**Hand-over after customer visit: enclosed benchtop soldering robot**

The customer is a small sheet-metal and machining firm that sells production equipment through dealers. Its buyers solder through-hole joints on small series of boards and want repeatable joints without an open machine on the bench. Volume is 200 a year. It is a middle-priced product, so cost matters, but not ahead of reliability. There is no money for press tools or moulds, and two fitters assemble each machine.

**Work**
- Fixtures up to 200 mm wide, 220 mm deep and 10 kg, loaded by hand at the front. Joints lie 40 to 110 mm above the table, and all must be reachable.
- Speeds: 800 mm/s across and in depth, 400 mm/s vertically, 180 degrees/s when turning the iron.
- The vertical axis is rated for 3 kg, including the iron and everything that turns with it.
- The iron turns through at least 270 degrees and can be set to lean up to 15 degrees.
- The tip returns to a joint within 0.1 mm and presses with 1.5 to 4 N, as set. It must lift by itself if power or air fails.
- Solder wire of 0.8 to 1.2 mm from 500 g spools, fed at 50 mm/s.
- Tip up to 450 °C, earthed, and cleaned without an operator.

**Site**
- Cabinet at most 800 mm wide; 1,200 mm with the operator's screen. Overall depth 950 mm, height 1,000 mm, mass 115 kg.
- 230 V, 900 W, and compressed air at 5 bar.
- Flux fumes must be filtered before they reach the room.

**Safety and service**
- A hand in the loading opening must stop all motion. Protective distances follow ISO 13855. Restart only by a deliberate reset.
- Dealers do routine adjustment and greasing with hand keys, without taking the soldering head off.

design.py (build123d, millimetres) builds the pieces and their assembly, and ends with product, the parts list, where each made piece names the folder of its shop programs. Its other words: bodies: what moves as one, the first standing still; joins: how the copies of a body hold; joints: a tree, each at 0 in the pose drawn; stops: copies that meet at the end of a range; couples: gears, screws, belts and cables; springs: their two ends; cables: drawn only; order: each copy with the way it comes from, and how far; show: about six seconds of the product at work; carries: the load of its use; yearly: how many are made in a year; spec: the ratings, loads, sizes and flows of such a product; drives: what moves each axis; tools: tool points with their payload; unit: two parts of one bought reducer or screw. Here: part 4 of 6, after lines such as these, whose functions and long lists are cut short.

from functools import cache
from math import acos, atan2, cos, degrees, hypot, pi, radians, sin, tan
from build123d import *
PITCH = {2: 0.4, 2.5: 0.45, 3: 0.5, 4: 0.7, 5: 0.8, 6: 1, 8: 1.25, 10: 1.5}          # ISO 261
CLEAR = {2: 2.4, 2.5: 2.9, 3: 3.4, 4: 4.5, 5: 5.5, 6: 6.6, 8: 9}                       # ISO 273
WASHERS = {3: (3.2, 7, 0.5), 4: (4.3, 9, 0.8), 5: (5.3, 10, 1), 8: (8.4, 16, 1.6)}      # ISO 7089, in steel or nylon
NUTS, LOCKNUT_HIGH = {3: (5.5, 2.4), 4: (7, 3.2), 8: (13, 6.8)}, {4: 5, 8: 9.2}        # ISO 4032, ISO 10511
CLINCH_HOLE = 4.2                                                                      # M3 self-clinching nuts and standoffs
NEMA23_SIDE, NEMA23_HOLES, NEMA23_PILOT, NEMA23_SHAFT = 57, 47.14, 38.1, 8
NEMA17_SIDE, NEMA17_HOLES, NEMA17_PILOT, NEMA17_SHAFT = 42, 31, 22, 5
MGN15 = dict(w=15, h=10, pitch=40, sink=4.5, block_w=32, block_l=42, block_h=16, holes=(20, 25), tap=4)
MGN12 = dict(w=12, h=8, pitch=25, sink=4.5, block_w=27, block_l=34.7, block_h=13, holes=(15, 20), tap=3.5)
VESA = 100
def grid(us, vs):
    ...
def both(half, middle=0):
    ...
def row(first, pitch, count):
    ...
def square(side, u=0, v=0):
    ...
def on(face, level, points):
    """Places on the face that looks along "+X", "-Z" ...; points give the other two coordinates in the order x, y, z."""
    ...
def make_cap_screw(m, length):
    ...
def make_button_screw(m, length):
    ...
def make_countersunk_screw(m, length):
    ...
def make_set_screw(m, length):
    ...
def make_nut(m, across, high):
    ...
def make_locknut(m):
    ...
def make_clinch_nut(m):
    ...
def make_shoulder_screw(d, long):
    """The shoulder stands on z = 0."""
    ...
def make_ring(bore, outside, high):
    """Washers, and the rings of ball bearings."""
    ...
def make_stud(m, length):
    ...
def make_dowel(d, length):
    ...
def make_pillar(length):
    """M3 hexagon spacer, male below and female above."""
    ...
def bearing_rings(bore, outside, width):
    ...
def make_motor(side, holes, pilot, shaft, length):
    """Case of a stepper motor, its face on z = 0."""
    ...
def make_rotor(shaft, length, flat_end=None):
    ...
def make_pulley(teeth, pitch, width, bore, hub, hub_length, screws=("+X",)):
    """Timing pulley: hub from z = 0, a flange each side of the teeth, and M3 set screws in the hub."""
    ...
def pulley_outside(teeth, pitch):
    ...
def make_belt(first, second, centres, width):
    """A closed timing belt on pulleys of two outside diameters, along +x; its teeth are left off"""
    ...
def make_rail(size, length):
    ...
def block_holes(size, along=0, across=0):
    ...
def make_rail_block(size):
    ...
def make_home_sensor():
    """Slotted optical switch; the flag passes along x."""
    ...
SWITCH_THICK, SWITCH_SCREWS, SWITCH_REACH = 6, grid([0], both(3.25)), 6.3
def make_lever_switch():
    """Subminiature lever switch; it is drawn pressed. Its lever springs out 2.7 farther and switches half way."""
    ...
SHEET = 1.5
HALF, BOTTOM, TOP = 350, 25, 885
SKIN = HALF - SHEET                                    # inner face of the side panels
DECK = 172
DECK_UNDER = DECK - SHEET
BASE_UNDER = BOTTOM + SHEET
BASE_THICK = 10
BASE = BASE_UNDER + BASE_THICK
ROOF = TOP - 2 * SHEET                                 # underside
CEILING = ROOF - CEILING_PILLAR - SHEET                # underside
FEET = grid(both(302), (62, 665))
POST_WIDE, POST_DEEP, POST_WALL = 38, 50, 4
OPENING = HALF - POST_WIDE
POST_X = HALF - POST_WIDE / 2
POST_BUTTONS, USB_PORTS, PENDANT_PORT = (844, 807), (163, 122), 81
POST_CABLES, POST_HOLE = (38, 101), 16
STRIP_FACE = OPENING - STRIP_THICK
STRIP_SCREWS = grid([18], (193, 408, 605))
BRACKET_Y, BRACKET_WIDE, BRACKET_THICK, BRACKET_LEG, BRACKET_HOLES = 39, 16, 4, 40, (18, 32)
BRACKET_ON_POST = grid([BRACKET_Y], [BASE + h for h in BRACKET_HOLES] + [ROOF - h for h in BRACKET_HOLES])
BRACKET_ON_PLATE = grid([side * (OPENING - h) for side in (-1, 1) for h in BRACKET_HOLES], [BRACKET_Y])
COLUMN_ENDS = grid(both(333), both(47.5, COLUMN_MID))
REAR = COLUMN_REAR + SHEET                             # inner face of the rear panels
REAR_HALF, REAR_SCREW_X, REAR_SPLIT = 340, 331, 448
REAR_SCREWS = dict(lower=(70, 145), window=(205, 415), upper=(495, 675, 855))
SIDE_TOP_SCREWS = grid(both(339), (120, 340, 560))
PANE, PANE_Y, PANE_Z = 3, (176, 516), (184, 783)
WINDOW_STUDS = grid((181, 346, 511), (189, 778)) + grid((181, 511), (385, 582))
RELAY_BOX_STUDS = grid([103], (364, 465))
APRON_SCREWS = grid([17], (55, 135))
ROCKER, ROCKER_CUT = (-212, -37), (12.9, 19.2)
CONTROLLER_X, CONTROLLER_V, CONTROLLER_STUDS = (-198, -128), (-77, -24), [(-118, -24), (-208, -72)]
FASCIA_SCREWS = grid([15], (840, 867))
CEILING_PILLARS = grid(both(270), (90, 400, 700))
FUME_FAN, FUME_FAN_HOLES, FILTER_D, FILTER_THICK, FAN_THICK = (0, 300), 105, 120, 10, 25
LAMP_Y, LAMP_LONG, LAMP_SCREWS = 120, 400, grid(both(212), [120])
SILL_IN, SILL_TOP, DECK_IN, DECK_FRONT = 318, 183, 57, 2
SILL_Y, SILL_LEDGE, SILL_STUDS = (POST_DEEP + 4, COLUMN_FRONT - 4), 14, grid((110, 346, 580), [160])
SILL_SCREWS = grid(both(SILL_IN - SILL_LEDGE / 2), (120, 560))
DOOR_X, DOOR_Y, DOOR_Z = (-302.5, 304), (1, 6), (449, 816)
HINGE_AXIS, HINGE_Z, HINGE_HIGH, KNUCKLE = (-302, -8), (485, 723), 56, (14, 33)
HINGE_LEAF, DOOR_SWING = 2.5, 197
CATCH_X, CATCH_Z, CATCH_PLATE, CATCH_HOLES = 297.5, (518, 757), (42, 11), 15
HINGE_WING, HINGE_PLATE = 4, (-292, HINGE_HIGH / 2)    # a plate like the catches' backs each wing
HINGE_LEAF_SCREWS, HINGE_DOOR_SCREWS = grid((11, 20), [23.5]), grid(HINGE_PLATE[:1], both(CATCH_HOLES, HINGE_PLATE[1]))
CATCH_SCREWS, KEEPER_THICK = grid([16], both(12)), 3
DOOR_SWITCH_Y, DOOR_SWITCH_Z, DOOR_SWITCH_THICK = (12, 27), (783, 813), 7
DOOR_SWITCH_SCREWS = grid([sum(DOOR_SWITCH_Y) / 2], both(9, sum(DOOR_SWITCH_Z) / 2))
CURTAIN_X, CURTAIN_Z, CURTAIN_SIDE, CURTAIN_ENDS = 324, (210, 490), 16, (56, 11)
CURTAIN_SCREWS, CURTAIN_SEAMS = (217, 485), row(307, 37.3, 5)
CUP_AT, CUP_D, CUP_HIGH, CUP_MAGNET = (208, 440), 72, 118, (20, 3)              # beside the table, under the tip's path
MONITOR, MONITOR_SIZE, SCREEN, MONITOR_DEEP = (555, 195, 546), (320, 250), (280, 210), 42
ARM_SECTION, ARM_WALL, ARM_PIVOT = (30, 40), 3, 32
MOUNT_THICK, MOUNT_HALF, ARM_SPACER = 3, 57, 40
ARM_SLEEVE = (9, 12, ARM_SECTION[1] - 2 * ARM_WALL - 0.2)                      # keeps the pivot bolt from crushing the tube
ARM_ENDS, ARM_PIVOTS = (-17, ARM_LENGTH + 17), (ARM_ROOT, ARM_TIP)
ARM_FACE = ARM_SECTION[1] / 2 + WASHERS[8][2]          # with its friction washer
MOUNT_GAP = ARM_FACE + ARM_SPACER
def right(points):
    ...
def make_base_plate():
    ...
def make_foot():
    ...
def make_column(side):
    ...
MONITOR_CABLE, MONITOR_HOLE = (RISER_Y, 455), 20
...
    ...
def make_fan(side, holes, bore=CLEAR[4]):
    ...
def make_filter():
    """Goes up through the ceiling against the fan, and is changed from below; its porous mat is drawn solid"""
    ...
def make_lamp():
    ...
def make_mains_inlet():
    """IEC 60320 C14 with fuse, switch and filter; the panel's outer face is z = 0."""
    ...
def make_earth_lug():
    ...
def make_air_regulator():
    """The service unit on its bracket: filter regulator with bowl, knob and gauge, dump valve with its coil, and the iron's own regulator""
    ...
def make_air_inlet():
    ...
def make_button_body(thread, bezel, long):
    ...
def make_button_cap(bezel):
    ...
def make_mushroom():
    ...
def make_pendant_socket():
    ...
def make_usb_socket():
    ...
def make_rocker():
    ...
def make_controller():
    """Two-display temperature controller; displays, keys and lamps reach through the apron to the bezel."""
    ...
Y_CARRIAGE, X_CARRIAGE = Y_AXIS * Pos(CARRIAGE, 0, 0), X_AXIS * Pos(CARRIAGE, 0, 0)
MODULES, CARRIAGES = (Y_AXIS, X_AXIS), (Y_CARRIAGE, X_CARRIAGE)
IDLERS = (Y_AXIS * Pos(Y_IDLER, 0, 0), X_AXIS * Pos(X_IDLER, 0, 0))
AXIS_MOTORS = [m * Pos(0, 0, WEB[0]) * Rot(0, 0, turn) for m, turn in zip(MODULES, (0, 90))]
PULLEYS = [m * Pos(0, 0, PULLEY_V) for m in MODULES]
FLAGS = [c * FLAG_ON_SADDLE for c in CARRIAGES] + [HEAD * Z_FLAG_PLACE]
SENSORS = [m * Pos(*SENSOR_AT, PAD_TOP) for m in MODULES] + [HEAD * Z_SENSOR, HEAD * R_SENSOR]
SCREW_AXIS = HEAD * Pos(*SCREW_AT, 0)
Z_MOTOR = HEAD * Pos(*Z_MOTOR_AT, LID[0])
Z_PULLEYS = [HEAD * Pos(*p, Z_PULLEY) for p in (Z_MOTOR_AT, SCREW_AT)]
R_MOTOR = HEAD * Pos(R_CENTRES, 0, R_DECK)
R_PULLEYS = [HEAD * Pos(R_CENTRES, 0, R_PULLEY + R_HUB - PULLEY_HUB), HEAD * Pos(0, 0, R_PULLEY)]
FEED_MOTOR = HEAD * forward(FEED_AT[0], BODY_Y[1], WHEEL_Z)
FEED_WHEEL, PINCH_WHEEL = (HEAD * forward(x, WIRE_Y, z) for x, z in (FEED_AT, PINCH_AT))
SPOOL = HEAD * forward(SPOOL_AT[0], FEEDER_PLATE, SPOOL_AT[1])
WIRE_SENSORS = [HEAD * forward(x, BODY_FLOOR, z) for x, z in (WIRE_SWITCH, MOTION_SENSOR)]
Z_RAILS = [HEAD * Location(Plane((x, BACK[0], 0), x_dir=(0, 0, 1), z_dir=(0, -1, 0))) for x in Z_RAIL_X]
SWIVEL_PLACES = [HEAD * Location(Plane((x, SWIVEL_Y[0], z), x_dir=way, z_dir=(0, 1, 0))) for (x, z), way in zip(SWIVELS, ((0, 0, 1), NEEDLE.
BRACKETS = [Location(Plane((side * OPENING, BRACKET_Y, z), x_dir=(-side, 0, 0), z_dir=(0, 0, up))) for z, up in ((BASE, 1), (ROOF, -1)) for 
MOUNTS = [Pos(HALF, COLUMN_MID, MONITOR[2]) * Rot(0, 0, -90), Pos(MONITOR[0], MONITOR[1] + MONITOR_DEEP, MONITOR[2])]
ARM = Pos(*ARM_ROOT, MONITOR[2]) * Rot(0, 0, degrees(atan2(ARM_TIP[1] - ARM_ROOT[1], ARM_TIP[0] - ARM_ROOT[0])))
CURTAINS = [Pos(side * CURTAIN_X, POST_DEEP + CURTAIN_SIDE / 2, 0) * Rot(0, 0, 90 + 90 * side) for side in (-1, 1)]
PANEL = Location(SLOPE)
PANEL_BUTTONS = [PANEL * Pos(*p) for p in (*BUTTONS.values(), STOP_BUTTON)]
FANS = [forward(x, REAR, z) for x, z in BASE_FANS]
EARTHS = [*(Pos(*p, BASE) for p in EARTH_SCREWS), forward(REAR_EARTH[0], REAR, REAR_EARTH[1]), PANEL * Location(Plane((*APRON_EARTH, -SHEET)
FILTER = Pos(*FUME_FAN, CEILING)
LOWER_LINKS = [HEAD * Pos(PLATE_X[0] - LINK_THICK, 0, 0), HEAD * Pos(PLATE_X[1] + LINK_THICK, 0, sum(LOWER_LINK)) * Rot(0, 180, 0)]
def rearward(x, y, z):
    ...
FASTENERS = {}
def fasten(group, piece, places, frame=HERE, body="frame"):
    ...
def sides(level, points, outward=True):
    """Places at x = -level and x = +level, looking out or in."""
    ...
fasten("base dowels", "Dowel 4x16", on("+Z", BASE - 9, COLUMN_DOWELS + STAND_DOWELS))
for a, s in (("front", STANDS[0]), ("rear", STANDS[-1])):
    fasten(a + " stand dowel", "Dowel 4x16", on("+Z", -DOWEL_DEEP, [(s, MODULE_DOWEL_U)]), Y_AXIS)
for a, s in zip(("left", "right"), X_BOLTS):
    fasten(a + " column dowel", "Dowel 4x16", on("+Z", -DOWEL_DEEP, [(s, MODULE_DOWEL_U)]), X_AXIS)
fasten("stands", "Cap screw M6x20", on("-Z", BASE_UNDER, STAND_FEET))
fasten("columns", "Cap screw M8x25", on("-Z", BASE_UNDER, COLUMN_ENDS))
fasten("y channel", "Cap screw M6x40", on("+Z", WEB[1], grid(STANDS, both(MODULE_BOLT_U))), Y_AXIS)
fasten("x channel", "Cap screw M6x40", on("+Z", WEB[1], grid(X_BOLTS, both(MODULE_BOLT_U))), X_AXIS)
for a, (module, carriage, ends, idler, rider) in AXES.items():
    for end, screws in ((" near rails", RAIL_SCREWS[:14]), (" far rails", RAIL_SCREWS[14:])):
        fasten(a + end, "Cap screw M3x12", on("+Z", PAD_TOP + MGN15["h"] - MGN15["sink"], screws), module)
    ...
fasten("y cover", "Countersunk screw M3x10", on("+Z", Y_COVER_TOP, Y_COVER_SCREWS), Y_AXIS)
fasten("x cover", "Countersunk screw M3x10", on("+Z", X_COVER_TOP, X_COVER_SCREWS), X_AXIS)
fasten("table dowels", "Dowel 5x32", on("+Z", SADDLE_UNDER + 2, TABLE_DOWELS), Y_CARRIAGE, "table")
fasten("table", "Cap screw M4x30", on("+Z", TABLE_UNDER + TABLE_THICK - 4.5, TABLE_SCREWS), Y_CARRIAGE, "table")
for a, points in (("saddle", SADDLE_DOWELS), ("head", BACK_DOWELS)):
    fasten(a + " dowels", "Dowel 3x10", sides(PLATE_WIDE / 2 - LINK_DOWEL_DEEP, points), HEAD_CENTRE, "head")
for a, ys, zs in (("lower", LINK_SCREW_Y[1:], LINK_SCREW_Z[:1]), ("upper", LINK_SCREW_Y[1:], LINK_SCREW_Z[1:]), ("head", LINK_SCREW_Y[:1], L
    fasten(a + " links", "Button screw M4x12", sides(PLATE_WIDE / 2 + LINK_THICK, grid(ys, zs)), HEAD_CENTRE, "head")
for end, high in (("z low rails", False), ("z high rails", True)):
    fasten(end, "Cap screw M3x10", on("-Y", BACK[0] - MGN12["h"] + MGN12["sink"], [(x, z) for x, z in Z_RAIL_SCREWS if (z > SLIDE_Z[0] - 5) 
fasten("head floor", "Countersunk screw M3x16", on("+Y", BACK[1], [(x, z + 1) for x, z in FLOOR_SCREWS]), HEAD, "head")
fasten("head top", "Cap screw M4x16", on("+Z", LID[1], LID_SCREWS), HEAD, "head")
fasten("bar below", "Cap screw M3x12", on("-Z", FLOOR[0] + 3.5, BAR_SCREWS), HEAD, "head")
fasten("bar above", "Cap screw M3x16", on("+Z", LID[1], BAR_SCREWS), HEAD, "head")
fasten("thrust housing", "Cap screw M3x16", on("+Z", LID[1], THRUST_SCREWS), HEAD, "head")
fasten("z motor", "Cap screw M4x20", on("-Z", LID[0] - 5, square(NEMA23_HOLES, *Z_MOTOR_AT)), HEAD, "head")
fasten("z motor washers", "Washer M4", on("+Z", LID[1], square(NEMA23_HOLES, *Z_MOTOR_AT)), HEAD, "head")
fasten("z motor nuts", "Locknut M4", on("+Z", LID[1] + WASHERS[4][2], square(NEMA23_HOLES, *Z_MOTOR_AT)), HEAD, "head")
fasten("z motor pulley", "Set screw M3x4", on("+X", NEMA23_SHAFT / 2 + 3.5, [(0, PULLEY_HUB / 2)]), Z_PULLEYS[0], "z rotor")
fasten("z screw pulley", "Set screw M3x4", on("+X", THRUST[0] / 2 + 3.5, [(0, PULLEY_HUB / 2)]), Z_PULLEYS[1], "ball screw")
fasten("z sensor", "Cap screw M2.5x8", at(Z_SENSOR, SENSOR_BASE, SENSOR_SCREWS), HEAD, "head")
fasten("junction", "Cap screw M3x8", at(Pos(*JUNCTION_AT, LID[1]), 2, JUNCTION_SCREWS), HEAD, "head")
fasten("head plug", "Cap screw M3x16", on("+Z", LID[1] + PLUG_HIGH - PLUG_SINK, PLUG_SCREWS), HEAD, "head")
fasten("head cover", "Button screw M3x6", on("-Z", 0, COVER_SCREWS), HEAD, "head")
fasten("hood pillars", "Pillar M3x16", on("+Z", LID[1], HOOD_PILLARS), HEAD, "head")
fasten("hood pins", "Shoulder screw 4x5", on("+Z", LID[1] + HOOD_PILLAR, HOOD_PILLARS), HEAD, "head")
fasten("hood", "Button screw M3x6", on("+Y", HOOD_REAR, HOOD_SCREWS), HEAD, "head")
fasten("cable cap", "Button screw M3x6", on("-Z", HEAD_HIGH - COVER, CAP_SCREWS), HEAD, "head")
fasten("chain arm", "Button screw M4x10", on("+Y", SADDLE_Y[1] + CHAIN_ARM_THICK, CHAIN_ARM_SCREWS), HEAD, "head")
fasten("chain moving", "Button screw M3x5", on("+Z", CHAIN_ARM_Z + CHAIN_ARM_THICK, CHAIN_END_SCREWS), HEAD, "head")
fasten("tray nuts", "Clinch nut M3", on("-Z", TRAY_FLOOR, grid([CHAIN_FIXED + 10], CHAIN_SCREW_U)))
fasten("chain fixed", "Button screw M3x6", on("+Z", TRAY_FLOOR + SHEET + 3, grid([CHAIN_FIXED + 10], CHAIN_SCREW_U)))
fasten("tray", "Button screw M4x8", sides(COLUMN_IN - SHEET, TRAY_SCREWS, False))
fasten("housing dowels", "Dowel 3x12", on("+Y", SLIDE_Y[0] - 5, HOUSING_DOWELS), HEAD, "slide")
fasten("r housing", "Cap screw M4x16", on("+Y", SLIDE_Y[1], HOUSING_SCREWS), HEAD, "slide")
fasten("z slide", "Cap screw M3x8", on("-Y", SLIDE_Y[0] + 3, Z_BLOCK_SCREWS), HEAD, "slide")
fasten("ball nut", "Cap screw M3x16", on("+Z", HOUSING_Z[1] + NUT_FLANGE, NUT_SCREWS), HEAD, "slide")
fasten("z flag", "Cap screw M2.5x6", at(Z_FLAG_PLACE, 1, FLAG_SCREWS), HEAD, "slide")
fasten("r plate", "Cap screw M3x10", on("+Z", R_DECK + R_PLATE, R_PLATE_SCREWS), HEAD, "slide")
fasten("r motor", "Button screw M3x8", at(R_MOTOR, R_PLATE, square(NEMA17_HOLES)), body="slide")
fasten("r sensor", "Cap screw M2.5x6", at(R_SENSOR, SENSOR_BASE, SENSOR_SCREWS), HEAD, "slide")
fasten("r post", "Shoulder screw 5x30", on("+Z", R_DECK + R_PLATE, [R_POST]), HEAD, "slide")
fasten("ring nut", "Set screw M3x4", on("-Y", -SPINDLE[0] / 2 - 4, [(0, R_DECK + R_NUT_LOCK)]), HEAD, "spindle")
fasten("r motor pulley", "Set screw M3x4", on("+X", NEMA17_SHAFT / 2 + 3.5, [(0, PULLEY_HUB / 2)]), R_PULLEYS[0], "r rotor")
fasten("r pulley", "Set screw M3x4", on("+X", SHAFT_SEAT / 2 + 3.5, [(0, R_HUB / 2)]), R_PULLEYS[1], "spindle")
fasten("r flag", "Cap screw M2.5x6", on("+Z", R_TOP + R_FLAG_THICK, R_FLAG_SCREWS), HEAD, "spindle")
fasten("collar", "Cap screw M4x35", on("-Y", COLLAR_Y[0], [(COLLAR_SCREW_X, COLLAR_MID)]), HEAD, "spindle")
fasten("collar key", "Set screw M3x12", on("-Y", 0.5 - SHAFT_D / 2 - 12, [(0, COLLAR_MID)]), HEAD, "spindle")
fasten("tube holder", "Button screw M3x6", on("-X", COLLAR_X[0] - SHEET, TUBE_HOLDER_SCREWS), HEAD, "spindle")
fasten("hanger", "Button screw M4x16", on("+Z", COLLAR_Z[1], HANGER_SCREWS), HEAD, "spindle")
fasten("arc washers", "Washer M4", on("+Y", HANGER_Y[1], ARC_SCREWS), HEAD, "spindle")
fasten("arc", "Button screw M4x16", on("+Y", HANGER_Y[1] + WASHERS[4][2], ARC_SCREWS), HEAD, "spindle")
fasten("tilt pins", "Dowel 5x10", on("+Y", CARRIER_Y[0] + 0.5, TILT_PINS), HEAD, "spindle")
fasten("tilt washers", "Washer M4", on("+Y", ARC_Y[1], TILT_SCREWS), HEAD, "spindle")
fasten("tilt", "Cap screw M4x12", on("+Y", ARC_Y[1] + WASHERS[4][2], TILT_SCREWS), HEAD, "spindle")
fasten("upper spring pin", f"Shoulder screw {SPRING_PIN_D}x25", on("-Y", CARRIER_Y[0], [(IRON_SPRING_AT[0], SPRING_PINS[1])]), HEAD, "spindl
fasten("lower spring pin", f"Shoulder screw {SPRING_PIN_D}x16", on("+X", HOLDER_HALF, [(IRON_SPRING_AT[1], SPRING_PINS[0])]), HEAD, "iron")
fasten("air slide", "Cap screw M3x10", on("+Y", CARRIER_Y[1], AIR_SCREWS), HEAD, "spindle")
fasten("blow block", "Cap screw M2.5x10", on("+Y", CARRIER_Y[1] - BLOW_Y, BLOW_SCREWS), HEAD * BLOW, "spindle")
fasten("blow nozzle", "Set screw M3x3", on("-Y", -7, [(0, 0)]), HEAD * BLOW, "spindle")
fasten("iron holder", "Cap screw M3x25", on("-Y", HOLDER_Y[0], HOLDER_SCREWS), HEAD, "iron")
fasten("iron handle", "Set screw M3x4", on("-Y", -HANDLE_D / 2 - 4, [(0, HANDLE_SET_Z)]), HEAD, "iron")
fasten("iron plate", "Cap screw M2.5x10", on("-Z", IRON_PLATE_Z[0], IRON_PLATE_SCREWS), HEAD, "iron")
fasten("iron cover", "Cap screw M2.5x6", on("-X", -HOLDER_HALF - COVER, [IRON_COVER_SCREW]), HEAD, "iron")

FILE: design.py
fasten("needle arm", "Cap screw M3x10", on("+Z", IRON_PLATE_Z[1], [(ARM_SCREW_X, 0)]), HEAD, "iron")
fasten("needle lever", "Button screw M3x6", on("-Y", -5 - LINK_SHEET, [LEVER_AT]), HEAD, "iron")
fasten("needle link", "Button screw M3x6", on("-Y", SWIVEL_Y[0] - LINK_SHEET, SWIVELS), HEAD, "iron")
fasten("swivels", "Set screw M3x4", on("+Y", ROD_D / 2 + 4, SWIVELS), HEAD, "iron")

fasten("feeder plate", "Countersunk screw M3x12", on("-Y", FEEDER_PLATE, FEEDER_SCREWS), HEAD, "head")
fasten("feeder pillars", "Pillar M3x36", on("-Y", FEEDER_PLATE, BODY_SCREWS), HEAD, "head")
fasten("feeder body", "Cap screw M3x30", on("-Y", BODY_Y[0], BODY_SCREWS), HEAD, "head")
fasten("feed motor", "Cap screw M3x10", on("-Y", BODY_FLOOR + 7.5, square(NEMA17_HOLES, *FEED_AT)), HEAD, "head")
fasten("feed wheel", "Set screw M3x4", on("+X", NEMA17_SHAFT / 2 + 3.5, [(0, -6)]), FEED_WHEEL, "feed rotor")
fasten("pinch pin", "Shoulder screw 4x5", on("-Y", CHANNEL_FLOOR, [PINCH_PIN]), HEAD, "head")
fasten("pinch adjusters", "Set screw M4x5", on("+X", SPRING_END + 5, PINCH_SPRINGS), HEAD, "head")
fasten("wire sensors", "Cap screw M2x10", [p for switch in WIRE_SENSORS for p in at(switch, SWITCH_THICK, SWITCH_SCREWS)], body="head")
fasten("feeder cover", "Button screw M3x6", on("-X", BODY_X[0] - COVER, [(y + 4, z) for y, z in FEEDER_COVER_SCREWS]), HEAD, "head")

fasten("units", "Button screw M4x8", on("+Z", BASE + EAR_THICK, UNIT_SCREWS))
fasten("earth", "Button screw M4x8", on("+Z", BASE + 2 * LUG_THICK, EARTH_SCREWS))

for a, place in zip(("rear", "apron"), EARTHS[-2:]):
    fasten(a + " earth stud", "Stud M4x8", [Pos(0, 0, -SHEET)], place)
    fasten(a + " earth nut", "Nut M4", [Pos(0, 0, 2 * LUG_THICK)], place)
fasten("board pillars", "Pillar M3x10", on("+Z", BASE, BOARD_PILLARS))
fasten("board", "Button screw M3x6", on("+Z", BASE + BOARD_PILLAR + BOARD_THICK, BOARD_PILLARS))
fasten("post feet", "Button screw M4x12", on("+Z", BASE + BRACKET_THICK, BRACKET_ON_PLATE))
fasten("brackets", "Button screw M4x8", sides(OPENING - BRACKET_THICK, BRACKET_ON_POST, False))
fasten("controller studs", "Stud M3x8", on("-Z", 0, CONTROLLER_STUDS), PANEL)
fasten("controller", "Nut M3", on("-Z", -SHEET - 2, CONTROLLER_STUDS), PANEL)
fasten("apron", "Button screw M4x8", sides(OPENING - SHEET, APRON_SCREWS, False))
fasten("decks", "Button screw M3x6", on("+Z", DECK, DECK_SCREWS + SILL_SCREWS))
fasten("strip washers", "Nylon washer M3", sides(STRIP_FACE, STRIP_SCREWS, False))
fasten("strips", "Button screw M3x10", sides(STRIP_FACE - WASHERS[3][2], STRIP_SCREWS, False))
fasten("curtains", "Cap screw M3x20", on("+Y", POST_DEEP + CURTAIN_SIDE, grid(both(CURTAIN_X), CURTAIN_SCREWS)))
fasten("fascia", "Button screw M3x12", sides(STRIP_FACE - SHEET, FASCIA_SCREWS, False))
fasten("ceiling pillars", "Pillar M3x55", on("+Z", CEILING + SHEET, CEILING_PILLARS))
fasten("ceiling nuts", "Nut M3", on("-Z", CEILING, CEILING_PILLARS))
fasten("ceiling", "Button screw M3x6", on("+Z", ROOF + SHEET, CEILING_PILLARS))
fasten("lamp", "Button screw M3x6", on("-Z", CEILING, LAMP_SCREWS))
fasten("fume standoffs", "Standoff M3x10", at(FILTER, 0, square(FUME_FAN_HOLES)))
fasten("fume fan", "Button screw M3x30", at(FILTER, FILTER_THICK + FAN_THICK, square(FUME_FAN_HOLES)))
fasten("fume filter", "Button screw M3x5", on("-Z", -SHEET, square(FUME_FAN_HOLES)), FILTER)
fasten("roof rear", "Button screw M4x8", on("+Z", ROOF + SHEET, COLUMN_ENDS))
fasten("roof front", "Button screw M4x6", on("+Z", ROOF + SHEET, BRACKET_ON_PLATE))
for a, side, inward in (("left", -1, "+X"), ("right", 1, "-X")):
    extra = RELAY_BOX_STUDS if side < 0 else []
    fasten(a + " studs", "Stud M3x15", on(inward, side * HALF, WINDOW_STUDS + extra))
    fasten(a + " washers", "Nylon washer M3", on(inward, side * (SKIN - PANE), WINDOW_STUDS + extra))
    fasten(a + " nuts", "Nut M3", on(inward, side * (SKIN - PANE - WASHERS[3][2]), WINDOW_STUDS + extra))
    fasten(a + " sill studs", "Stud M3x8", on(inward, side * HALF, SILL_STUDS))
    fasten(a + " sill nuts", "Nut M3", on(inward, side * (SKIN - SHEET), SILL_STUDS))
    fasten(a + " ledge nuts", "Clinch nut M3", on("-Z", DECK_UNDER - SHEET, [(side * x, y) for x, y in right(SILL_SCREWS)]))
fasten("roof nuts", "Clinch nut M3", on("-Z", ROOF, SIDE_TOP_SCREWS))
fasten("side tops", "Button screw M3x5", on("+Z", TOP, SIDE_TOP_SCREWS))
fasten("base fans", "Button screw M4x35", [p for x, z in BASE_FANS for p in on("+Y", REAR + SHEET, square(BASE_FAN_HOLES, x, z))])
fasten("base fan nuts", "Locknut M4", [p for fan in FANS for p in at(fan, FAN_THICK, square(BASE_FAN_HOLES))])
fasten("inlet nuts", "Clinch nut M3", on("-Y", REAR, grid(both(INLET_SCREWS, INLET[0]), [INLET[1]]) + SERVICE_SCREWS))
fasten("air regulator", "Button screw M3x6", on("+Y", REAR + SHEET + 2, SERVICE_SCREWS))
fasten("inlet", "Button screw M3x6", on("+Y", REAR + SHEET + 3, grid(both(INLET_SCREWS, INLET[0]), [INLET[1]])))
fasten("rear panels", "Button screw M4x12", on("+Y", REAR + SHEET, grid(both(REAR_SCREW_X), REAR_SCREWS["lower"] + REAR_SCREWS["upper"])))
fasten("rear window washers", "Nylon washer M4", on("+Y", REAR + PANE, grid(both(REAR_SCREW_X), REAR_SCREWS["window"])))
fasten("rear window", "Button screw M4x12", on("+Y", REAR + PANE + WASHERS[4][2], grid(both(REAR_SCREW_X), REAR_SCREWS["window"])))
fasten("hinge leaves", "Button screw M3x12", on("+X", HINGE_LEAF - STRIP_FACE, [(y, z + h) for h in HINGE_Z for y, z in HINGE_LEAF_SCREWS]))
fasten("catches", "Button screw M3x12", on("-X", STRIP_FACE - 3, [(y, z + h) for h in CATCH_Z for y, z in CATCH_SCREWS]))
fasten("door switch", "Cap screw M3x16", on("-X", STRIP_FACE - DOOR_SWITCH_THICK, DOOR_SWITCH_SCREWS))
fasten("hinge wings", "Button screw M3x10", on("+Y", DOOR_Y[1] + SHEET, [(x, z + h) for h in HINGE_Z for x, z in HINGE_DOOR_SCREWS]), body="door")
fasten("catch plates", "Button screw M3x10", on("-Y", DOOR_Y[0] - SHEET, [(CATCH_X, z) for h in CATCH_Z for z in both(CATCH_HOLES, h)]), body="door")
fasten("wall mount", "Button screw M4x12", on("+Y", MOUNT_THICK, square(VESA)), MOUNTS[0])
fasten("monitor", "Button screw M4x12", on("+Y", MOUNT_THICK, square(VESA)), MOUNTS[1])
fasten("arm washers", "Nylon washer M8", [Pos(*p, MONITOR[2] + z) for p in ARM_PIVOTS for z in (-ARM_FACE, ARM_SECTION[1] / 2)])
fasten("arm pivots", "Cap screw M8x140", on("+Z", MONITOR[2] + MOUNT_GAP + MOUNT_THICK, ARM_PIVOTS))
fasten("arm nuts", "Locknut M8", on("-Z", MONITOR[2] - MOUNT_GAP - MOUNT_THICK, ARM_PIVOTS))

FASTENER_KINDS = {"Cap screw": (make_cap_screw, "ISO4762"), "Button screw": (make_button_screw, "ISO7380"), "Countersunk screw": (make_countersunk_screw, "ISO10642"),
                  "Set screw": (make_set_screw, "ISO4026"), "Stud": (make_stud, "STUD"), "Dowel": (make_dowel, "ISO2338"),
                  "Nut": (lambda m: make_nut(m, *NUTS[m]), "ISO4032"), "Locknut": (make_locknut, "ISO10511"), "Clinch nut": (make_clinch_nut, "CLINCH"),
                  "Washer": (lambda m: make_ring(*WASHERS[m]), "ISO7089"), "Nylon washer": (lambda m: make_ring(*WASHERS[m]), "NYLON"),
                  "Standoff": (lambda m, length: make_ring(m, CLINCH_HOLE, length), "STANDOFF"), "Shoulder screw": (make_shoulder_screw, "shoulder screw"),
                  "Pillar": (lambda m, length: make_pillar(length), "hexagon spacer, male-female,")}


def fastener_size(piece):
    kind, size = piece.rsplit(" ", 1)
    return kind, [float(v) for v in size.lstrip("M").split("x")]


def all_of(piece):
    """Every copy of one fastener, in the order of the groups."""
    kind, size = fastener_size(piece)
    part = FASTENER_KINDS[kind][0](*size)
    return [place * part for name, places, body in FASTENERS.values() if name == piece for place in places]


def copies(part, places):
    return [place * part for place in places]


if __name__ == "__main__":
    stepper_76, stepper_45 = (make_motor(NEMA23_SIDE, NEMA23_HOLES, NEMA23_PILOT, NEMA23_SHAFT, long) for long in (AXIS_MOTOR_LONG, Z_MOTOR_LONG))
    stepper_40, stepper_34 = (make_motor(NEMA17_SIDE, NEMA17_HOLES, NEMA17_PILOT, NEMA17_SHAFT, long) for long in (40, FEED_MOTOR_LONG))
    thrust_rings, spindle_rings, pinch_rings, outboard_rings = (bearing_rings(*size) for size in (THRUST, SPINDLE, PINCH, OUTBOARD))
    thrust_places, spindle_places = [SCREW_AXIS * Pos(0, 0, z) for z in row(THRUST_Z, THRUST[2], 2)], [HEAD * Pos(0, 0, z) for z in SPINDLE_Z]
    r_outsides = [pulley_outside(teeth, R_PITCH) for teeth in R_TEETH]
    assembly = Compound(children=[
        make_base_plate(),  # Base plate-1
        *copies(make_foot(), on("+Z", BASE_UNDER, FEET)),  # Foot
        make_column(-1),  # Left column-1
        make_column(1),  # Right column-1
        make_column_cover(-1),  # Left column cover-1
        make_column_cover(1),  # Right column cover-1
        make_post(-1),  # Left post-1
        make_post(1),  # Right post-1
        *copies(make_tube_cap(POST_WIDE, POST_DEEP, POST_WALL), [Pos(x, POST_DEEP / 2, TOP - SHEET) for x in both(POST_X)]),  # Post cap
        make_edge_strip(-1),  # Left edge strip-1
        make_edge_strip(1),  # Right edge strip-1
        *copies(make_corner_bracket(CLEAR[4]), BRACKETS[:2]),  # Foot bracket
        *copies(make_corner_bracket(), BRACKETS[2:]),  # Corner bracket
        make_side_panel(-1),  # Left side panel-1
        make_side_panel(1),  # Right side panel-1
        *copies(make_side_window(), [Pos(-SKIN, 0, 0), Pos(SKIN - PANE, 0, 0)]),  # Side window
        make_apron_skirt(),  # Apron skirt-1
        make_apron_panel(),  # Apron panel-1
        PANEL * make_controller_bezel(),  # Controller bezel-1
        make_fascia(),  # Fascia-1
        make_roof(),  # Roof-1
        make_ceiling(),  # Ceiling-1
        *copies(make_deck(), [Pos(0, 0, DECK - SHEET / 2) * Rot(0, turn, 0) for turn in (180, 0)]),  # Deck
        make_sill(-1),  # Left sill-1
        make_sill(1),  # Right sill-1
        make_lower_rear_panel(),  # Lower rear panel-1
        make_rear_window(),  # Rear window-1
        make_upper_rear_panel(),  # Upper rear panel-1
        make_door(),  # Door-1
        *copies(make_hinge_leaf(), [Pos(0, 0, z) for z in HINGE_Z]),  # Hinge leaf
        *copies(make_hinge_wing(), [Pos(0, 0, z) for z in HINGE_Z]),  # Hinge wing
        *copies(make_catch_plate(CLEAR[3], SHEET), [Pos(CATCH_X, DOOR_Y[0] - SHEET, z) for z in CATCH_Z] + [Pos(HINGE_PLATE[0], DOOR_Y[1], z + HINGE_PLATE[1]) for z in HINGE_Z]),  # Catch plate
        *copies(make_catch_plate(3, KEEPER_THICK), [Pos(CATCH_X, DOOR_Y[1], z) for z in CATCH_Z]),  # Catch keeper
        *copies(make_magnet_catch(), [Pos(0, 0, z) for z in CATCH_Z]),  # Magnet catch
        make_door_switch(),  # Door switch-1
        make_door_magnet(),  # Door magnet-1
        make_pull_plate(),  # Pull plate-1
        Pos(*CUP_AT, DECK) * make_dross_cup(),  # Dross cup-1
        Pos(*CUP_AT, DECK) * make_cup_magnet(),  # Cup magnet-1
        *copies(make_light_curtain(), CURTAINS),  # Light curtain
        *copies(make_curtain_lens(), CURTAINS),  # Curtain lens
        *copies(make_curtain_end(False), CURTAINS),  # Curtain foot
        *copies(make_curtain_end(True), CURTAINS),  # Curtain top
        Pos(-SKIN, 0, 0) * make_curtain_relay(),  # Curtain relay-1
        Pos(*MONITOR) * make_monitor(),  # Monitor-1
        Pos(*MONITOR) * make_screen(),  # Screen-1
        *copies(make_monitor_mount(), MOUNTS),  # Monitor mount
        ARM * make_monitor_arm(),  # Monitor arm-1
        *copies(make_ring(*ARM_SLEEVE), on("+Z", MONITOR[2] - ARM_SLEEVE[2] / 2, ARM_PIVOTS)),  # Arm sleeve
        *copies(make_ring(*WASHERS[8][:2], ARM_SPACER), [Pos(*p, MONITOR[2] + z) for p in ARM_PIVOTS for z in (-MOUNT_GAP, ARM_FACE)]),  # Arm spacer
        *copies(make_tube_cap(*ARM_SECTION, ARM_WALL), [ARM * Location(Plane((x, 0, 0), x_dir=(0, 1, 0), z_dir=(x, 0, 0))) for x in ARM_ENDS]),  # Arm cap
        *copies(make_bush(SILL_HOLE), on("+Z", SILL_TOP, grid(both(SILL_CABLE[0]), SILL_CABLE[1:])) + on("+Z", CEILING + SHEET, [DOOR_SWITCH_CABLE])),  # Sill bush
        on("-X", OPENING, [POST_CABLES])[0] * make_bush(POST_HOLE),  # Post bush-1
        on("+X", HALF, [MONITOR_CABLE])[0] * make_bush(MONITOR_HOLE),  # Monitor bush-1
        *copies(make_bush(SMALL_HOLE, 9), [m * Pos(*SENSOR_CABLE, WEB[1]) for m in MODULES]),  # Channel bush
        *copies(make_bush(SMALL_HOLE), [HEAD * p for p in on("-Z", 0, [(WIRE_X, WIRE_Y)]) + on("+Z", TUBE_HOLDER_Z[0] + SHEET, [TUBE_EYE])] + on("+Y", REAR + SHEET, [DUMP_CABLE])),  # Small bush
        *copies(make_bush(GRIP_HOLE + GRIP_SQUEEZE, 9, 2.35), [HEAD * Pos(*TOP_GRIP, LID[1]), HEAD * Pos(*SLIDE_GRIP, R_DECK + R_PLATE)]),  # Lead grip

        *copies(make_y_stand(), [Pos(0, Y_MOTOR + s, 0) for s in STANDS]),  # Y stand
        Y_AXIS * make_y_channel(),  # Y channel-1
        X_AXIS * make_x_beam(),  # X beam-1
        Y_AXIS * make_y_cover(),  # Y cover-1
        X_AXIS * make_x_cover(),  # X cover-1
        *copies(make_y_end(), [Y_AXIS * Pos(s, 0, 0) * Rot(0, 0, turn) for s, turn in zip(Y_ENDS, (180, 0))]),  # Y end
        *copies(make_x_end(), [X_AXIS * Pos(s, 0, 0) * Rot(0, 0, turn) for s, turn in zip(X_ENDS, (180, 0))]),  # X end
        *copies(make_rail(MGN15, RAIL_LENGTH), [m * Pos(RAIL_START, u, PAD_TOP) for m in MODULES for u in both(RAIL_U)]),  # Rail 15
        *copies(make_rail_block(MGN15), [c * Pos(s, u, PAD_TOP) for c in CARRIAGES for u in both(RAIL_U) for s in both(BLOCK_S)]),  # Rail block 15
        *copies(make_stop_block(), [m * stop for m in MODULES for stop in STOPS]),  # Stop block
        *copies(make_buffer(), [m * stop * BUFFER_SEAT for m in MODULES for stop in STOPS]),  # Buffer
        *copies(stepper_76, AXIS_MOTORS),  # Axis motor
        *copies(make_rotor(NEMA23_SHAFT, AXIS_SHAFT, 21), [m * Pos(0, 0, WEB[0]) for m in MODULES]),  # Axis rotor
        *copies(make_pulley(BELT_TEETH, BELT_PITCH, BELT_WIDE + 1, NEMA23_SHAFT, 16, PULLEY_HUB, PULLEY_SCREWS), PULLEYS),  # Axis pulley
        *copies(make_pulley_bracket(), MODULES),  # Pulley bracket
        *copies(outboard_rings[0], [m * Pos(0, 0, OUTBOARD_V) for m in MODULES]),  # Outboard inner ring
        *copies(outboard_rings[1], [m * Pos(0, 0, OUTBOARD_V) for m in MODULES]),  # Outboard outer ring
        *copies(make_idler_sleeve(), IDLERS),  # Idler sleeve
        *copies(make_idler_wheel(), IDLERS),  # Idler wheel
        *copies(make_idler_block(), IDLERS),  # Idler block
        Y_AXIS * Pos(0, 0, BELT_V) * make_belt(2 * BELT_RADIUS, 2 * BELT_RADIUS, Y_IDLER, BELT_WIDE),  # Y belt-1
        X_AXIS * Pos(0, 0, BELT_V) * make_belt(2 * BELT_RADIUS, 2 * BELT_RADIUS, X_IDLER, BELT_WIDE),  # X belt-1
        *copies(make_belt_block(), CARRIAGES),  # Belt block
        *copies(make_belt_jaw(), CARRIAGES),  # Belt jaw
        Y_CARRIAGE * make_y_saddle(),  # Y saddle-1
        X_CARRIAGE * make_x_saddle(),  # X saddle-1
        *copies(make_table_riser(), [Y_CARRIAGE * Pos(0, u, SADDLE_TOP) for u in both(RISER_U)]),  # Table riser
        Y_CARRIAGE * Pos(0, 0, TABLE_UNDER) * make_fixture_plate(),  # Fixture plate-1
        *copies(make_home_sensor(), SENSORS),  # Home sensor
        *copies(make_home_flag(), FLAGS),  # Home flag
        make_chain_tray(),  # Chain tray-1
        make_cable_chain(),  # Cable chain-1
        make_chain_end(),  # Chain end-1

        HEAD * make_head_back(),  # Head back plate-1
        *copies(make_head_link(True), [HEAD * Pos(x, 0, 0) for x in (PLATE_X[0] - LINK_THICK, PLATE_X[1])]),  # Upper link

        *copies(make_head_link(False), LOWER_LINKS),  # Lower link
        HEAD * make_head_floor(),  # Head bottom plate-1
        HEAD * make_head_bar(),  # Head front bar-1
        HEAD * make_head_top(),  # Head top plate-1
        HEAD * make_head_cover(),  # Head cover-1
        HEAD * make_hood(),  # Hood-1
        HEAD * Pos(0, 0, HEAD_HIGH) * make_cable_cap(),  # Cable cap-1
        HEAD * make_chain_arm(),  # Chain arm-1
        HEAD * Pos(*JUNCTION_AT, LID[1]) * make_junction(),  # Head junction-1
        HEAD * make_head_plug(),  # Head plug-1
        *copies(make_rail(MGN12, Z_RAIL[1]), [r * Pos(Z_RAIL[0], 0, 0) for r in Z_RAILS]),  # Rail 12
        *copies(make_rail_block(MGN12), [r * Pos(z, 0, 0) for r in Z_RAILS for z in Z_BLOCKS]),  # Rail block 12
        *copies(make_z_pad(), [HEAD * p for p in on("-Z", FLOOR[1], Z_PADS[:1]) + on("+Z", LID[0], Z_PADS[1:])]),  # Z pad
        HEAD * make_z_slide(),  # Z slide-1
        HEAD * make_r_housing(),  # R housing-1
        SCREW_AXIS * make_ball_screw(),  # Ball screw-1
        SCREW_AXIS * Pos(0, 0, HOUSING_Z[1]) * make_ball_nut(),  # Ball nut-1
        SCREW_AXIS * make_thrust_housing(),  # Thrust housing-1
        *copies(thrust_rings[0], thrust_places),  # Thrust inner ring
        *copies(thrust_rings[1], thrust_places),  # Thrust outer ring
        SCREW_AXIS * Pos(0, 0, LID[0]) * make_screw_locknut(),  # Screw locknut-1
        Z_MOTOR * stepper_45,  # Z motor-1
        Z_MOTOR * make_rotor(NEMA23_SHAFT, 21),  # Z rotor-1
        Z_MOTOR * Pos(0, 0, -Z_MOTOR_LONG) * make_brake(),  # Z brake-1
        *copies(make_pulley(BELT_TEETH, BELT_PITCH, Z_BELT_WIDE + 1, NEMA23_SHAFT, 16, PULLEY_HUB), Z_PULLEYS),  # Z pulley
        Z_PULLEYS[1] * Pos(0, 0, PULLEY_HUB + 1.5) * Rot(0, 0, 90) * make_belt(2 * BELT_RADIUS, 2 * BELT_RADIUS, Z_BELT_CENTRES, Z_BELT_WIDE),  # Z belt-1
        HEAD * make_r_shaft(),  # R shaft-1
        *copies(spindle_rings[0], spindle_places),  # Spindle inner ring
        *copies(spindle_rings[1], spindle_places),  # Spindle outer ring
        spindle_places[0] * Pos(0, 0, SPINDLE[2]) * make_spacer(*OUTER_SPACER),  # Outer spacer-1
        spindle_places[0] * Pos(0, 0, SPINDLE[2]) * make_spacer(*INNER_SPACER),  # Inner spacer-1
        HEAD * Pos(0, 0, R_DECK) * make_ring_nut(),  # Ring nut-1
        HEAD * make_r_motor_plate(),  # R motor plate-1
        R_MOTOR * Rot(0, 0, 90) * stepper_40,  # R motor-1
        R_MOTOR * make_rotor(NEMA17_SHAFT, 24),  # R rotor-1
        R_PULLEYS[0] * make_pulley(R_TEETH[0], R_PITCH, R_BELT_WIDE + 1, NEMA17_SHAFT, 14, PULLEY_HUB),  # R motor pulley-1
        R_PULLEYS[1] * make_pulley(R_TEETH[1], R_PITCH, R_BELT_WIDE + 1, SHAFT_SEAT, 28, R_HUB),  # R pulley-1
        R_PULLEYS[1] * Pos(0, 0, R_HUB + 1.5) * make_belt(r_outsides[1], r_outsides[0], R_CENTRES, R_BELT_WIDE),  # R belt-1
        HEAD * Pos(0, 0, R_TOP) * make_r_flag(),  # R flag-1

        HEAD * make_feeder_plate(),  # Feeder plate-1
        HEAD * make_feeder_body(),  # Feeder body-1
        HEAD * make_feeder_cover(),  # Feeder cover-1
        FEED_MOTOR * Rot(0, 0, 90) * stepper_34,  # Feed motor-1
        FEED_MOTOR * make_rotor(NEMA17_SHAFT, 20),  # Feed rotor-1
        FEED_WHEEL * make_feed_wheel(),  # Feed wheel-1
        PINCH_WHEEL * make_pinch_wheel(),  # Pinch wheel-1
        PINCH_WHEEL * Pos(0, 0, -PINCH[2] / 2) * pinch_rings[0],  # Pinch inner ring-1
        PINCH_WHEEL * Pos(0, 0, -PINCH[2] / 2) * pinch_rings[1],  # Pinch outer ring-1
        HEAD * forward(PINCH_AT[0], CHANNEL_FLOOR, WHEEL_Z) * make_pinch_block(),  # Pinch block-1
        *copies(make_coil_spring(PINCH_SPRING), [HEAD * p for p in on("+X", SPRING_SEAT, PINCH_SPRINGS)]),  # Pinch spring
        PINCH_WHEEL * Pos(0, 0, PINCH[2] / 2) * make_pinch_knob(),  # Pinch knob-1
        HEAD * NOZZLE_SEATS[0] * make_wire_nozzle(),  # Wire nozzle-1
        HEAD * NOZZLE_SEATS[1] * make_outlet_nozzle(),  # Outlet nozzle-1
        WIRE_SENSORS[0] * make_lever_switch(),  # Lever switch-1
        WIRE_SENSORS[1] * make_motion_sensor(),  # Motion sensor-1
        SPOOL * make_spool_spindle(),  # Spool spindle-1
        SPOOL * Pos(0, 0, SPOOL_START) * make_spool(),  # Spool-1
        SPOOL * Pos(0, 0, SPOOL_START + 3) * make_ring(30, COIL_D, SPOOL_LONG - 6),  # Solder coil-1
        SPOOL * Pos(0, 0, SPOOL_START + SPOOL_LONG) * make_ring(SPOOL_BORE, 24, 0.5),  # Spool wave washer-1
        SPOOL * Pos(0, 0, KNOB_START) * make_spool_knob(),  # Spool knob-1

        HEAD * make_r_collar(),  # R collar-1
        HEAD * make_tube_holder(),  # Tube holder-1
        HEAD * make_hanger(),  # Hanger-1
        HEAD * make_arc_bracket(),  # Arc bracket-1
        HEAD * make_iron_carrier(),  # Iron carrier-1
        HEAD * make_air_slide(),  # Air slide-1
        HEAD * make_air_table(),  # Air slide table-1
        HEAD * Location(Plane((AIR_X[1], AIR_PORT_Y, AIR_PORT_Z), x_dir=(0, 1, 0), z_dir=(1, 0, 0))) * make_air_elbow(),  # Air elbow-1
        HEAD * Location(Plane((AIR_X[0], AIR_PORT_Y, AIR_PORT_Z), x_dir=(0, -1, 0), z_dir=(-1, 0, 0))) * make_speed_valve(),  # Speed valve-1
        HEAD * BLOW * make_blow_block(),  # Blow block-1
        HEAD * BLOW * make_blow_nozzle(),  # Blow nozzle-1
        HEAD * JET * make_jet_tube(),  # Jet tube-1
        HEAD * BLOW * Pos(0, 0, BLOW_TOP) * make_air_fitting(),  # Air fitting-1
        HEAD * make_iron_holder(),  # Iron holder-1
        HEAD * make_iron_plate(),  # Iron plate-1
        HEAD * make_iron_cover(),  # Iron cover-1
        HEAD * make_iron_handle(),  # Iron handle-1
        HEAD * make_iron_plug(),  # Iron plug-1
        HEAD * Pos(*IRON_SPRING_AT) * Rot(0, 0, 90) * make_coil_spring(IRON_SPRING),  # Iron spring-1
        HEAD * make_iron_sleeve(),  # Iron sleeve-1
        HEAD * make_iron_tip(),  # Iron tip-1
        HEAD * make_needle_arm(),  # Needle arm-1
        HEAD * forward(LEVER_AT[0], -5, LEVER_AT[1]) * Rot(0, 0, LEVER_ANGLE) * make_flat_link(LEVER_LONG),  # Needle lever-1
        HEAD * on("-X", ROD_X - ROD_D / 2 - 11.3, [(0, LEVER_AT[1])])[0] * make_thumb_screw(),  # Thumb screw-1
        HEAD * Pos(ROD_X, 0, ROD_Z[0]) * make_needle_rod(),  # Needle rod-1
        *copies(make_swivel(), SWIVEL_PLACES),  # Swivel
        HEAD * forward(SWIVELS[0][0], SWIVEL_Y[0], SWIVELS[0][1]) * Rot(0, 0, LINK_ANGLE) * make_flat_link(LINK_LONG),  # Needle link-1
        HEAD * NEEDLE * make_needle_holder(),  # Needle holder-1
        HEAD * NEEDLE * make_needle(),  # Needle-1

        *copies(make_unit("Heater generator"), unit_places("Heater generator")),  # Heater generator
        *copies(make_unit("Computer"), unit_places("Computer")),  # Computer
        *copies(make_unit("Motion card"), unit_places("Motion card")),  # Motion card
        *copies(make_unit("Motor supply"), unit_places("Motor supply")),  # Motor supply
        *copies(make_unit("Logic supply"), unit_places("Logic supply")),  # Logic supply
        *copies(make_unit("Stepper driver"), unit_places("Stepper driver")),  # Stepper driver
        *copies(make_unit("Contactor"), unit_places("Contactor")),  # Contactor
        *copies(make_unit("Air valve"), unit_places("Air valve")),  # Air valve
        *copies(make_unit("Safety relay"), unit_places("Safety relay")),  # Safety relay
        make_air_regulator(),  # Air regulator-1
        *copies(make_duct(), [Pos(*p, BASE) for p in DUCTS]),  # Wiring duct
        *copies(make_ring(4.3, 8, LUG_THICK), EARTHS),  # Earth lock washer
        *copies(make_earth_lug(), [p * Pos(0, 0, LUG_THICK) for p in EARTHS]),  # Earth lug
        Pos(*BOARD_AT, BASE + BOARD_PILLAR) * make_interface_board(),  # Interface board-1
        *copies(make_fan(BASE_FAN, BASE_FAN_HOLES), FANS),  # Base fan
        FILTER * make_filter(),  # Fume filter-1
        FILTER * Pos(0, 0, FILTER_THICK) * make_fan(120, FUME_FAN_HOLES, CLEAR[3]),  # Fume fan-1
        Pos(0, LAMP_Y, CEILING + SHEET) * make_lamp(),  # Lamp-1
        rearward(INLET[0], REAR + SHEET, INLET[1]) * make_mains_inlet(),  # Mains inlet-1
        *copies(make_air_inlet(), [rearward(x, REAR + SHEET, z) for x, z in AIR_INLETS]),  # Air inlet
        *copies(make_nut(14, 17, 4), [forward(x, REAR, z) for x, z in AIR_INLETS]),  # Air inlet nut
        *copies(make_button_body(22, 25, 32), PANEL_BUTTONS[:3]),  # Panel button
        PANEL_BUTTONS[0] * make_button_cap(25),  # Start cap-1
        PANEL_BUTTONS[1] * make_button_cap(25),  # Reset cap-1
        PANEL_BUTTONS[2] * make_button_cap(25),  # Stop cap-1
        PANEL_BUTTONS[3] * make_button_body(22, 25, 42),  # Emergency stop-1
        PANEL_BUTTONS[3] * make_mushroom(),  # Emergency stop head-1
        *copies(make_nut(22, 25, 3), [p * Pos(0, 0, -SHEET - 3) for p in PANEL_BUTTONS]),  # Button nut
        *copies(make_button_body(16, 18, 26), [forward(POST_X, 0, z) for z in POST_BUTTONS]),  # Post button
        *copies(make_button_cap(18), [forward(POST_X, 0, z) for z in POST_BUTTONS]),  # Post button cap
        *copies(make_usb_socket(), [forward(POST_X, 0, z) for z in USB_PORTS]),  # USB socket
        forward(POST_X, 0, PENDANT_PORT) * make_pendant_socket(),  # Pendant socket-1
        PANEL * make_controller(),  # Temperature controller-1
        PANEL * Pos(*ROCKER, 1) * Rot(0, 0, 90) * make_rocker(),  # Heater switch-1

        *all_of("Button screw M3x5"),  # Button screw M3x5
        *all_of("Button screw M3x6"),  # Button screw M3x6
        *all_of("Button screw M3x8"),  # Button screw M3x8
        *all_of("Button screw M3x10"),  # Button screw M3x10
        *all_of("Button screw M3x12"),  # Button screw M3x12
        *all_of("Button screw M3x30"),  # Button screw M3x30
        *all_of("Button screw M4x6"),  # Button screw M4x6
        *all_of("Button screw M4x8"),  # Button screw M4x8
        *all_of("Button screw M4x10"),  # Button screw M4x10
        *all_of("Button screw M4x12"),  # Button screw M4x12
        *all_of("Button screw M4x16"),  # Button screw M4x16
        *all_of("Button screw M4x35"),  # Button screw M4x35
        *all_of("Cap screw M2x10"),  # Cap screw M2x10
        *all_of("Cap screw M2.5x6"),  # Cap screw M2.5x6
        *all_of("Cap screw M2.5x8"),  # Cap screw M2.5x8
        *all_of("Cap screw M2.5x10"),  # Cap screw M2.5x10
        *all_of("Cap screw M3x8"),  # Cap screw M3x8
        *all_of("Cap screw M3x10"),  # Cap screw M3x10
        *all_of("Cap screw M3x12"),  # Cap screw M3x12
        *all_of("Cap screw M3x16"),  # Cap screw M3x16
        *all_of("Cap screw M3x20"),  # Cap screw M3x20
        *all_of("Cap screw M3x25"),  # Cap screw M3x25
        *all_of("Cap screw M3x30"),  # Cap screw M3x30
        *all_of("Cap screw M4x10"),  # Cap screw M4x10
        *all_of("Cap screw M4x12"),  # Cap screw M4x12
        *all_of("Cap screw M4x16"),  # Cap screw M4x16
        *all_of("Cap screw M4x20"),  # Cap screw M4x20
        *all_of("Cap screw M4x25"),  # Cap screw M4x25
        *all_of("Cap screw M4x30"),  # Cap screw M4x30
        *all_of("Cap screw M4x35"),  # Cap screw M4x35
        *all_of("Cap screw M5x40"),  # Cap screw M5x40
        *all_of("Cap screw M6x12"),  # Cap screw M6x12
        *all_of("Cap screw M6x20"),  # Cap screw M6x20
        *all_of("Cap screw M6x40"),  # Cap screw M6x40
        *all_of("Cap screw M8x25"),  # Cap screw M8x25
        *all_of("Cap screw M8x140"),  # Cap screw M8x140
        *all_of("Clinch nut M3"),  # Clinch nut M3
        *all_of("Countersunk screw M3x10"),  # Countersunk screw M3x10
        *all_of("Countersunk screw M3x12"),  # Countersunk screw M3x12
        *all_of("Countersunk screw M3x16"),  # Countersunk screw M3x16
        *all_of("Countersunk screw M4x20"),  # Countersunk screw M4x20
        *all_of("Dowel 3x10"),  # Dowel 3x10
        *all_of("Dowel 3x12"),  # Dowel 3x12
        *all_of("Dowel 4x16"),  # Dowel 4x16
        *all_of("Dowel 5x10"),  # Dowel 5x10
        *all_of("Dowel 5x32"),  # Dowel 5x32
        *all_of("Locknut M4"),  # Locknut M4
        *all_of("Locknut M8"),  # Locknut M8
        *all_of("Nut M3"),  # Nut M3
        *all_of("Nut M4"),  # Nut M4
        *all_of("Nylon washer M3"),  # Nylon washer M3
        *all_of("Nylon washer M4"),  # Nylon washer M4
        *all_of("Nylon washer M8"),  # Nylon washer M8
        *all_of("Pillar M3x10"),  # Pillar M3x10
        *all_of("Pillar M3x16"),  # Pillar M3x16
        *all_of("Pillar M3x36"),  # Pillar M3x36
        *all_of("Pillar M3x55"),  # Pillar M3x55
        *all_of("Set screw M3x3"),  # Set screw M3x3
        *all_of("Set screw M3x4"),  # Set screw M3x4
        *all_of("Set screw M3x12"),  # Set screw M3x12
        *all_of("Set screw M4x5"),  # Set screw M4x5
        *all_of("Shoulder screw 4x5"),  # Shoulder screw 4x5
        *all_of("Shoulder screw 4x16"),  # Shoulder screw 4x16
        *all_of("Shoulder screw 4x25"),  # Shoulder screw 4x25
        *all_of("Shoulder screw 5x30"),  # Shoulder screw 5x30
        *all_of("Standoff M3x10"),  # Standoff M3x10
        *all_of("Stud M3x8"),  # Stud M3x8
        *all_of("Stud M3x15"),  # Stud M3x15
        *all_of("Stud M4x8"),  # Stud M4x8
        *all_of("Washer M4"),  # Washer M4
        *all_of("Washer M5"),  # Washer M5
    ])


# ================================================================ the product
DC01, AL_PLATE, AL_PROFILE, AL_SHEET = "steel DC01", "aluminium 6061-T6", "aluminium 6063-T6", "aluminium 5052-H32"
GREY, ANODISED, BLACK, TINTED = "#dcdcdc paint", "aluminium", "#1c1c1c paint", "#9aa0a4 clear"
MADE = [(DC01, GREY, ["Left column cover", "Right column cover", "Left side panel", "Right side panel", "Apron skirt", "Apron panel", "Fascia", "Roof", "Deck", "Left sill", "Right sill",
                      "Lower rear panel", "Upper rear panel", "Chain tray", "Head cover", "Hood", "Feeder cover", "Catch plate"]),
        (DC01, "zinc steel", ["Corner bracket", "Foot bracket", "Catch keeper", "Chain arm", "R motor plate", "Home flag", "R flag"]),
        (DC01, BLACK, ["Monitor mount"]),
        (AL_SHEET, ANODISED, ["Ceiling", "Tube holder", "Iron cover"]),
        (AL_PROFILE, ANODISED, ["Left column", "Right column", "Y channel", "X beam", "Y cover", "X cover", "Arm sleeve"]),
        (AL_PROFILE, BLACK, ["Left post", "Right post", "Monitor arm"]),
        (AL_PLATE, ANODISED, ["Base plate", "Y stand", "Y end", "X end", "Stop block", "Pulley bracket", "Idler block", "Belt block", "Belt jaw", "Y saddle", "X saddle", "Table riser", "Fixture plate",
                              "Head back plate", "Upper link", "Lower link", "Head bottom plate", "Head front bar", "Head top plate", "Cable cap", "Z slide", "R housing",
                              "Thrust housing", "Feeder plate", "Feeder body", "Pinch block", "Spool spindle", "Spool knob", "R collar", "Hanger",
                              "Arc bracket", "Blow block", "Iron holder", "Iron plate", "Needle arm"]),
        (AL_PLATE, "black anodised aluminium", ["Iron carrier", "Blow nozzle"]),
        ("stainless steel 303", "stainless steel", ["R shaft", "Outer spacer", "Inner spacer", "Pinch wheel", "Iron sleeve", "Needle rod", "Swivel"]),
        ("stainless steel 304", "stainless steel", ["Needle lever", "Needle link", "Jet tube"]),
        ("free-cutting steel 11SMnPb30", "blackened steel", ["Ring nut"]),
        ("alloy steel 42CrMo4", "steel", ["Feed wheel"]),
        ("spring steel", "steel", ["Pinch spring", "Iron spring"]),
        ("brass C360", "brass", ["Wire nozzle", "Outlet nozzle"]),
        ("brass C360", "nickel", ["Needle holder"]),
        ("acrylic", TINTED, ["Side window", "Rear window", "Door"]),
        ("acrylic", "#1838b8 plastic", ["Left edge strip", "Right edge strip"]),
        ("acrylic", "#4a4a4a plastic", ["Controller bezel"]),
        ("FR4", "green plastic", ["Interface board"])]


def thread(male, d, start, end, pitch=None):
    return {"male": male, "d": d, "pitch": pitch or PITCH[d], "from": list(start), "to": list(end)}


def threads_in(places, d, depth, pitch=None):
    return [thread(False, d, p.position, (p * Pos(0, 0, -depth)).position, pitch) for p in places]


def on_axis(male, d, start, end, pitch=None):
    return [thread(male, d, (0, 0, start), (0, 0, end), pitch)]


def bought(name, finish, material, grams, threads=()):
    return {"bought": name, "finish": finish, "material": material, "grams": grams, **({"threads": list(threads)} if threads else {})}


def pulley_thread(hub, bore, length, screws=("+X",)):
    return threads_in([on(face, hub / 2, [(0, length / 2)])[0] for face in screws], 3, (hub - bore) / 2)


STEPPER_76 = "stepper motor NEMA 23 x 76, 2 N m, 48 V 3 A, shaft 8 x 35"
STEPPER_45 = "stepper motor NEMA 23 x 45, 0.9 N m, 48 V 2 A, with power-off brake 24 V 4 W"
STEPPER_40, STEPPER_34 = "stepper motor NEMA 17 x 40, 0.45 N m, 48 V 1.5 A", "stepper motor NEMA 17 x 34, 0.3 N m, 48 V 1.3 A"
GUIDE_15, GUIDE_12 = "linear guide MGN15C, 550 long, two blocks", "linear guide MGN12C, 185 long, two blocks"
BALL_SCREW, IDLER, HINGE = "ball screw 1220, 12 x 20 lead", "timing idler HTD 3M 20T x 15 with two shielded ball bearings", "glass door hinge, surface type"
CURTAIN, MONITOR_UNIT, BUTTON = "safety light curtain 24 V 3 W, 14 mm resolution", "touch monitor 4:3, 24 V 18 W", "push button 22 mm, 24 V 3 A"
E_STOP, POST_BUTTON, SOLDER = "emergency stop switch 22 mm, two NC contacts 24 V 3 A", "push button 16 mm, 24 V 2 A", "spool of solder wire 1.0 mm, 500 g"
CHAIN = "cable chain 14 x 34, R53, with end brackets"
AIR_SLIDE, AIR_UNION = f"guided air cylinder (slide table), bore 8, stroke {AIR_STROKE}", "bulkhead push-in union 6 mm"
HANDLE = "induction soldering handle 36 V 400 W with thermocouple, thermal fuse, earthed tip and plug"
NEMA17_THREADS = threads_in(on("+Z", 0, square(NEMA17_HOLES)), 3, 5)
BLACK_PLASTIC = "black plastic"
BOUGHT = {
    "Foot": bought("machine foot 32 x 26.5, M10", "#d0d0d0 plastic", "PA6", 35, on_axis(True, 10, 0, BASE_THICK)),
    "Post cap": bought("tube insert 38 x 50", BLACK_PLASTIC, "HDPE", 8),
    "Arm spacer": bought("spacer 8.4 x 16 x 40", "blackened steel", "steel", 46),
    "Arm cap": bought("tube insert 30 x 40", BLACK_PLASTIC, "HDPE", 5),
    **{name: bought(f"cable grommet bush for a hole of {d}", BLACK_PLASTIC, "PA6", 0.4) for name, d in (("Sill bush", SILL_HOLE), ("Post bush", POST_HOLE), ("Monitor bush", MONITOR_HOLE), ("Small bush", SMALL_HOLE))},
    "Channel bush": bought(f"long cable grommet bush for a hole of {SMALL_HOLE}", BLACK_PLASTIC, "PA6", 0.4),
    "Lead grip": bought(f"split strain-relief bush for seven leads, for a hole of {GRIP_HOLE}", BLACK_PLASTIC, "PA6", 2),
    "Earth lock washer": bought("serrated lock washer DIN 6798 A M4", "zinc steel", "spring steel", 0.2),
    "Earth lug": bought("crimp ring lug M4, 1.5 mm2", "tin", "copper", 1),
    "Hinge leaf": bought(HINGE, "#e8e8e8 paint", "zinc", 22),
    "Hinge wing": bought(HINGE, "#e8e8e8 paint", "zinc", 28, threads_in(on("+Y", DOOR_Y[0], HINGE_DOOR_SCREWS), 3, HINGE_WING)),
    "Magnet catch": bought("magnetic catch 20 N", BLACK_PLASTIC, "PA6", 12),
    "Door switch": bought("coded magnetic safety switch, two contacts 24 V 0.1 A", "#303030 plastic", "PBT-GF30", 12),
    "Door magnet": bought("coded magnet for the safety switch, self-adhesive", "#303030 plastic", "PBT-GF30", 5),
    "Pull plate": bought("self-adhesive plate 37 x 35 x 1", "#b89858 plastic", "ABS", 1.4),
    "Dross cup": bought(f"dross cup {CUP_D} x {CUP_HIGH}", "stainless steel", "stainless steel", 220),
    "Cup magnet": {"bought": "MAGNET 20x3"},
    "Light curtain": bought(CURTAIN, "#c8c020 paint", "aluminium", 90),
    "Curtain lens": bought(CURTAIN, "#281850 plastic", "acrylic", 2),
    "Curtain foot": bought(CURTAIN, "#909090 plastic", "PC", 15),
    "Curtain top": bought(CURTAIN, "#909090 plastic", "PC", 3),
    "Curtain relay": bought("light curtain relay unit 24 V 2 W, two safety contacts", "#303030 plastic", "ABS V0", 80),
    "Monitor": bought(MONITOR_UNIT, "#202020 plastic", "ABS", 2300, threads_in(on("+Y", MONITOR_DEEP, square(VESA)), 4, 10)),
    "Screen": bought(MONITOR_UNIT, "#383838 plastic", "glass", 300),
    "Rail 15": bought(GUIDE_15, "steel", "steel", 580),
    "Rail block 15": bought(GUIDE_15, "steel", "steel", 59, threads_in(on("+Z", MGN15["block_h"], block_holes(MGN15)), 3, MGN15["tap"])),
    "Rail 12": bought(GUIDE_12, "steel", "steel", 120),
    "Rail block 12": bought(GUIDE_12, "steel", "steel", 34, threads_in(on("+Z", MGN12["block_h"], block_holes(MGN12)), 3, MGN12["tap"])),
    "Buffer": bought("elastomer profile damper 17 x 16 for M4, 6 J in 7 mm", "black rubber", "rubber", 3),
    "Z pad": {"bought": f"FOOT {Z_PAD_D}x{PAD_HIGH}"},
    "Axis motor": bought(STEPPER_76, BLACK, "steel", 1080),
    "Axis rotor": bought(STEPPER_76, "steel", "steel", 23),
    "Z motor": bought(STEPPER_45, BLACK, "steel", 530),
    "Z rotor": bought(STEPPER_45, "steel", "steel", 18),
    "Z brake": bought(STEPPER_45, "steel", "steel", 200),
    "R motor": bought(STEPPER_40, BLACK, "steel", 275, NEMA17_THREADS),
    "R rotor": bought(STEPPER_40, "steel", "steel", 7),
    "Feed motor": bought(STEPPER_34, BLACK, "steel", 215, NEMA17_THREADS),
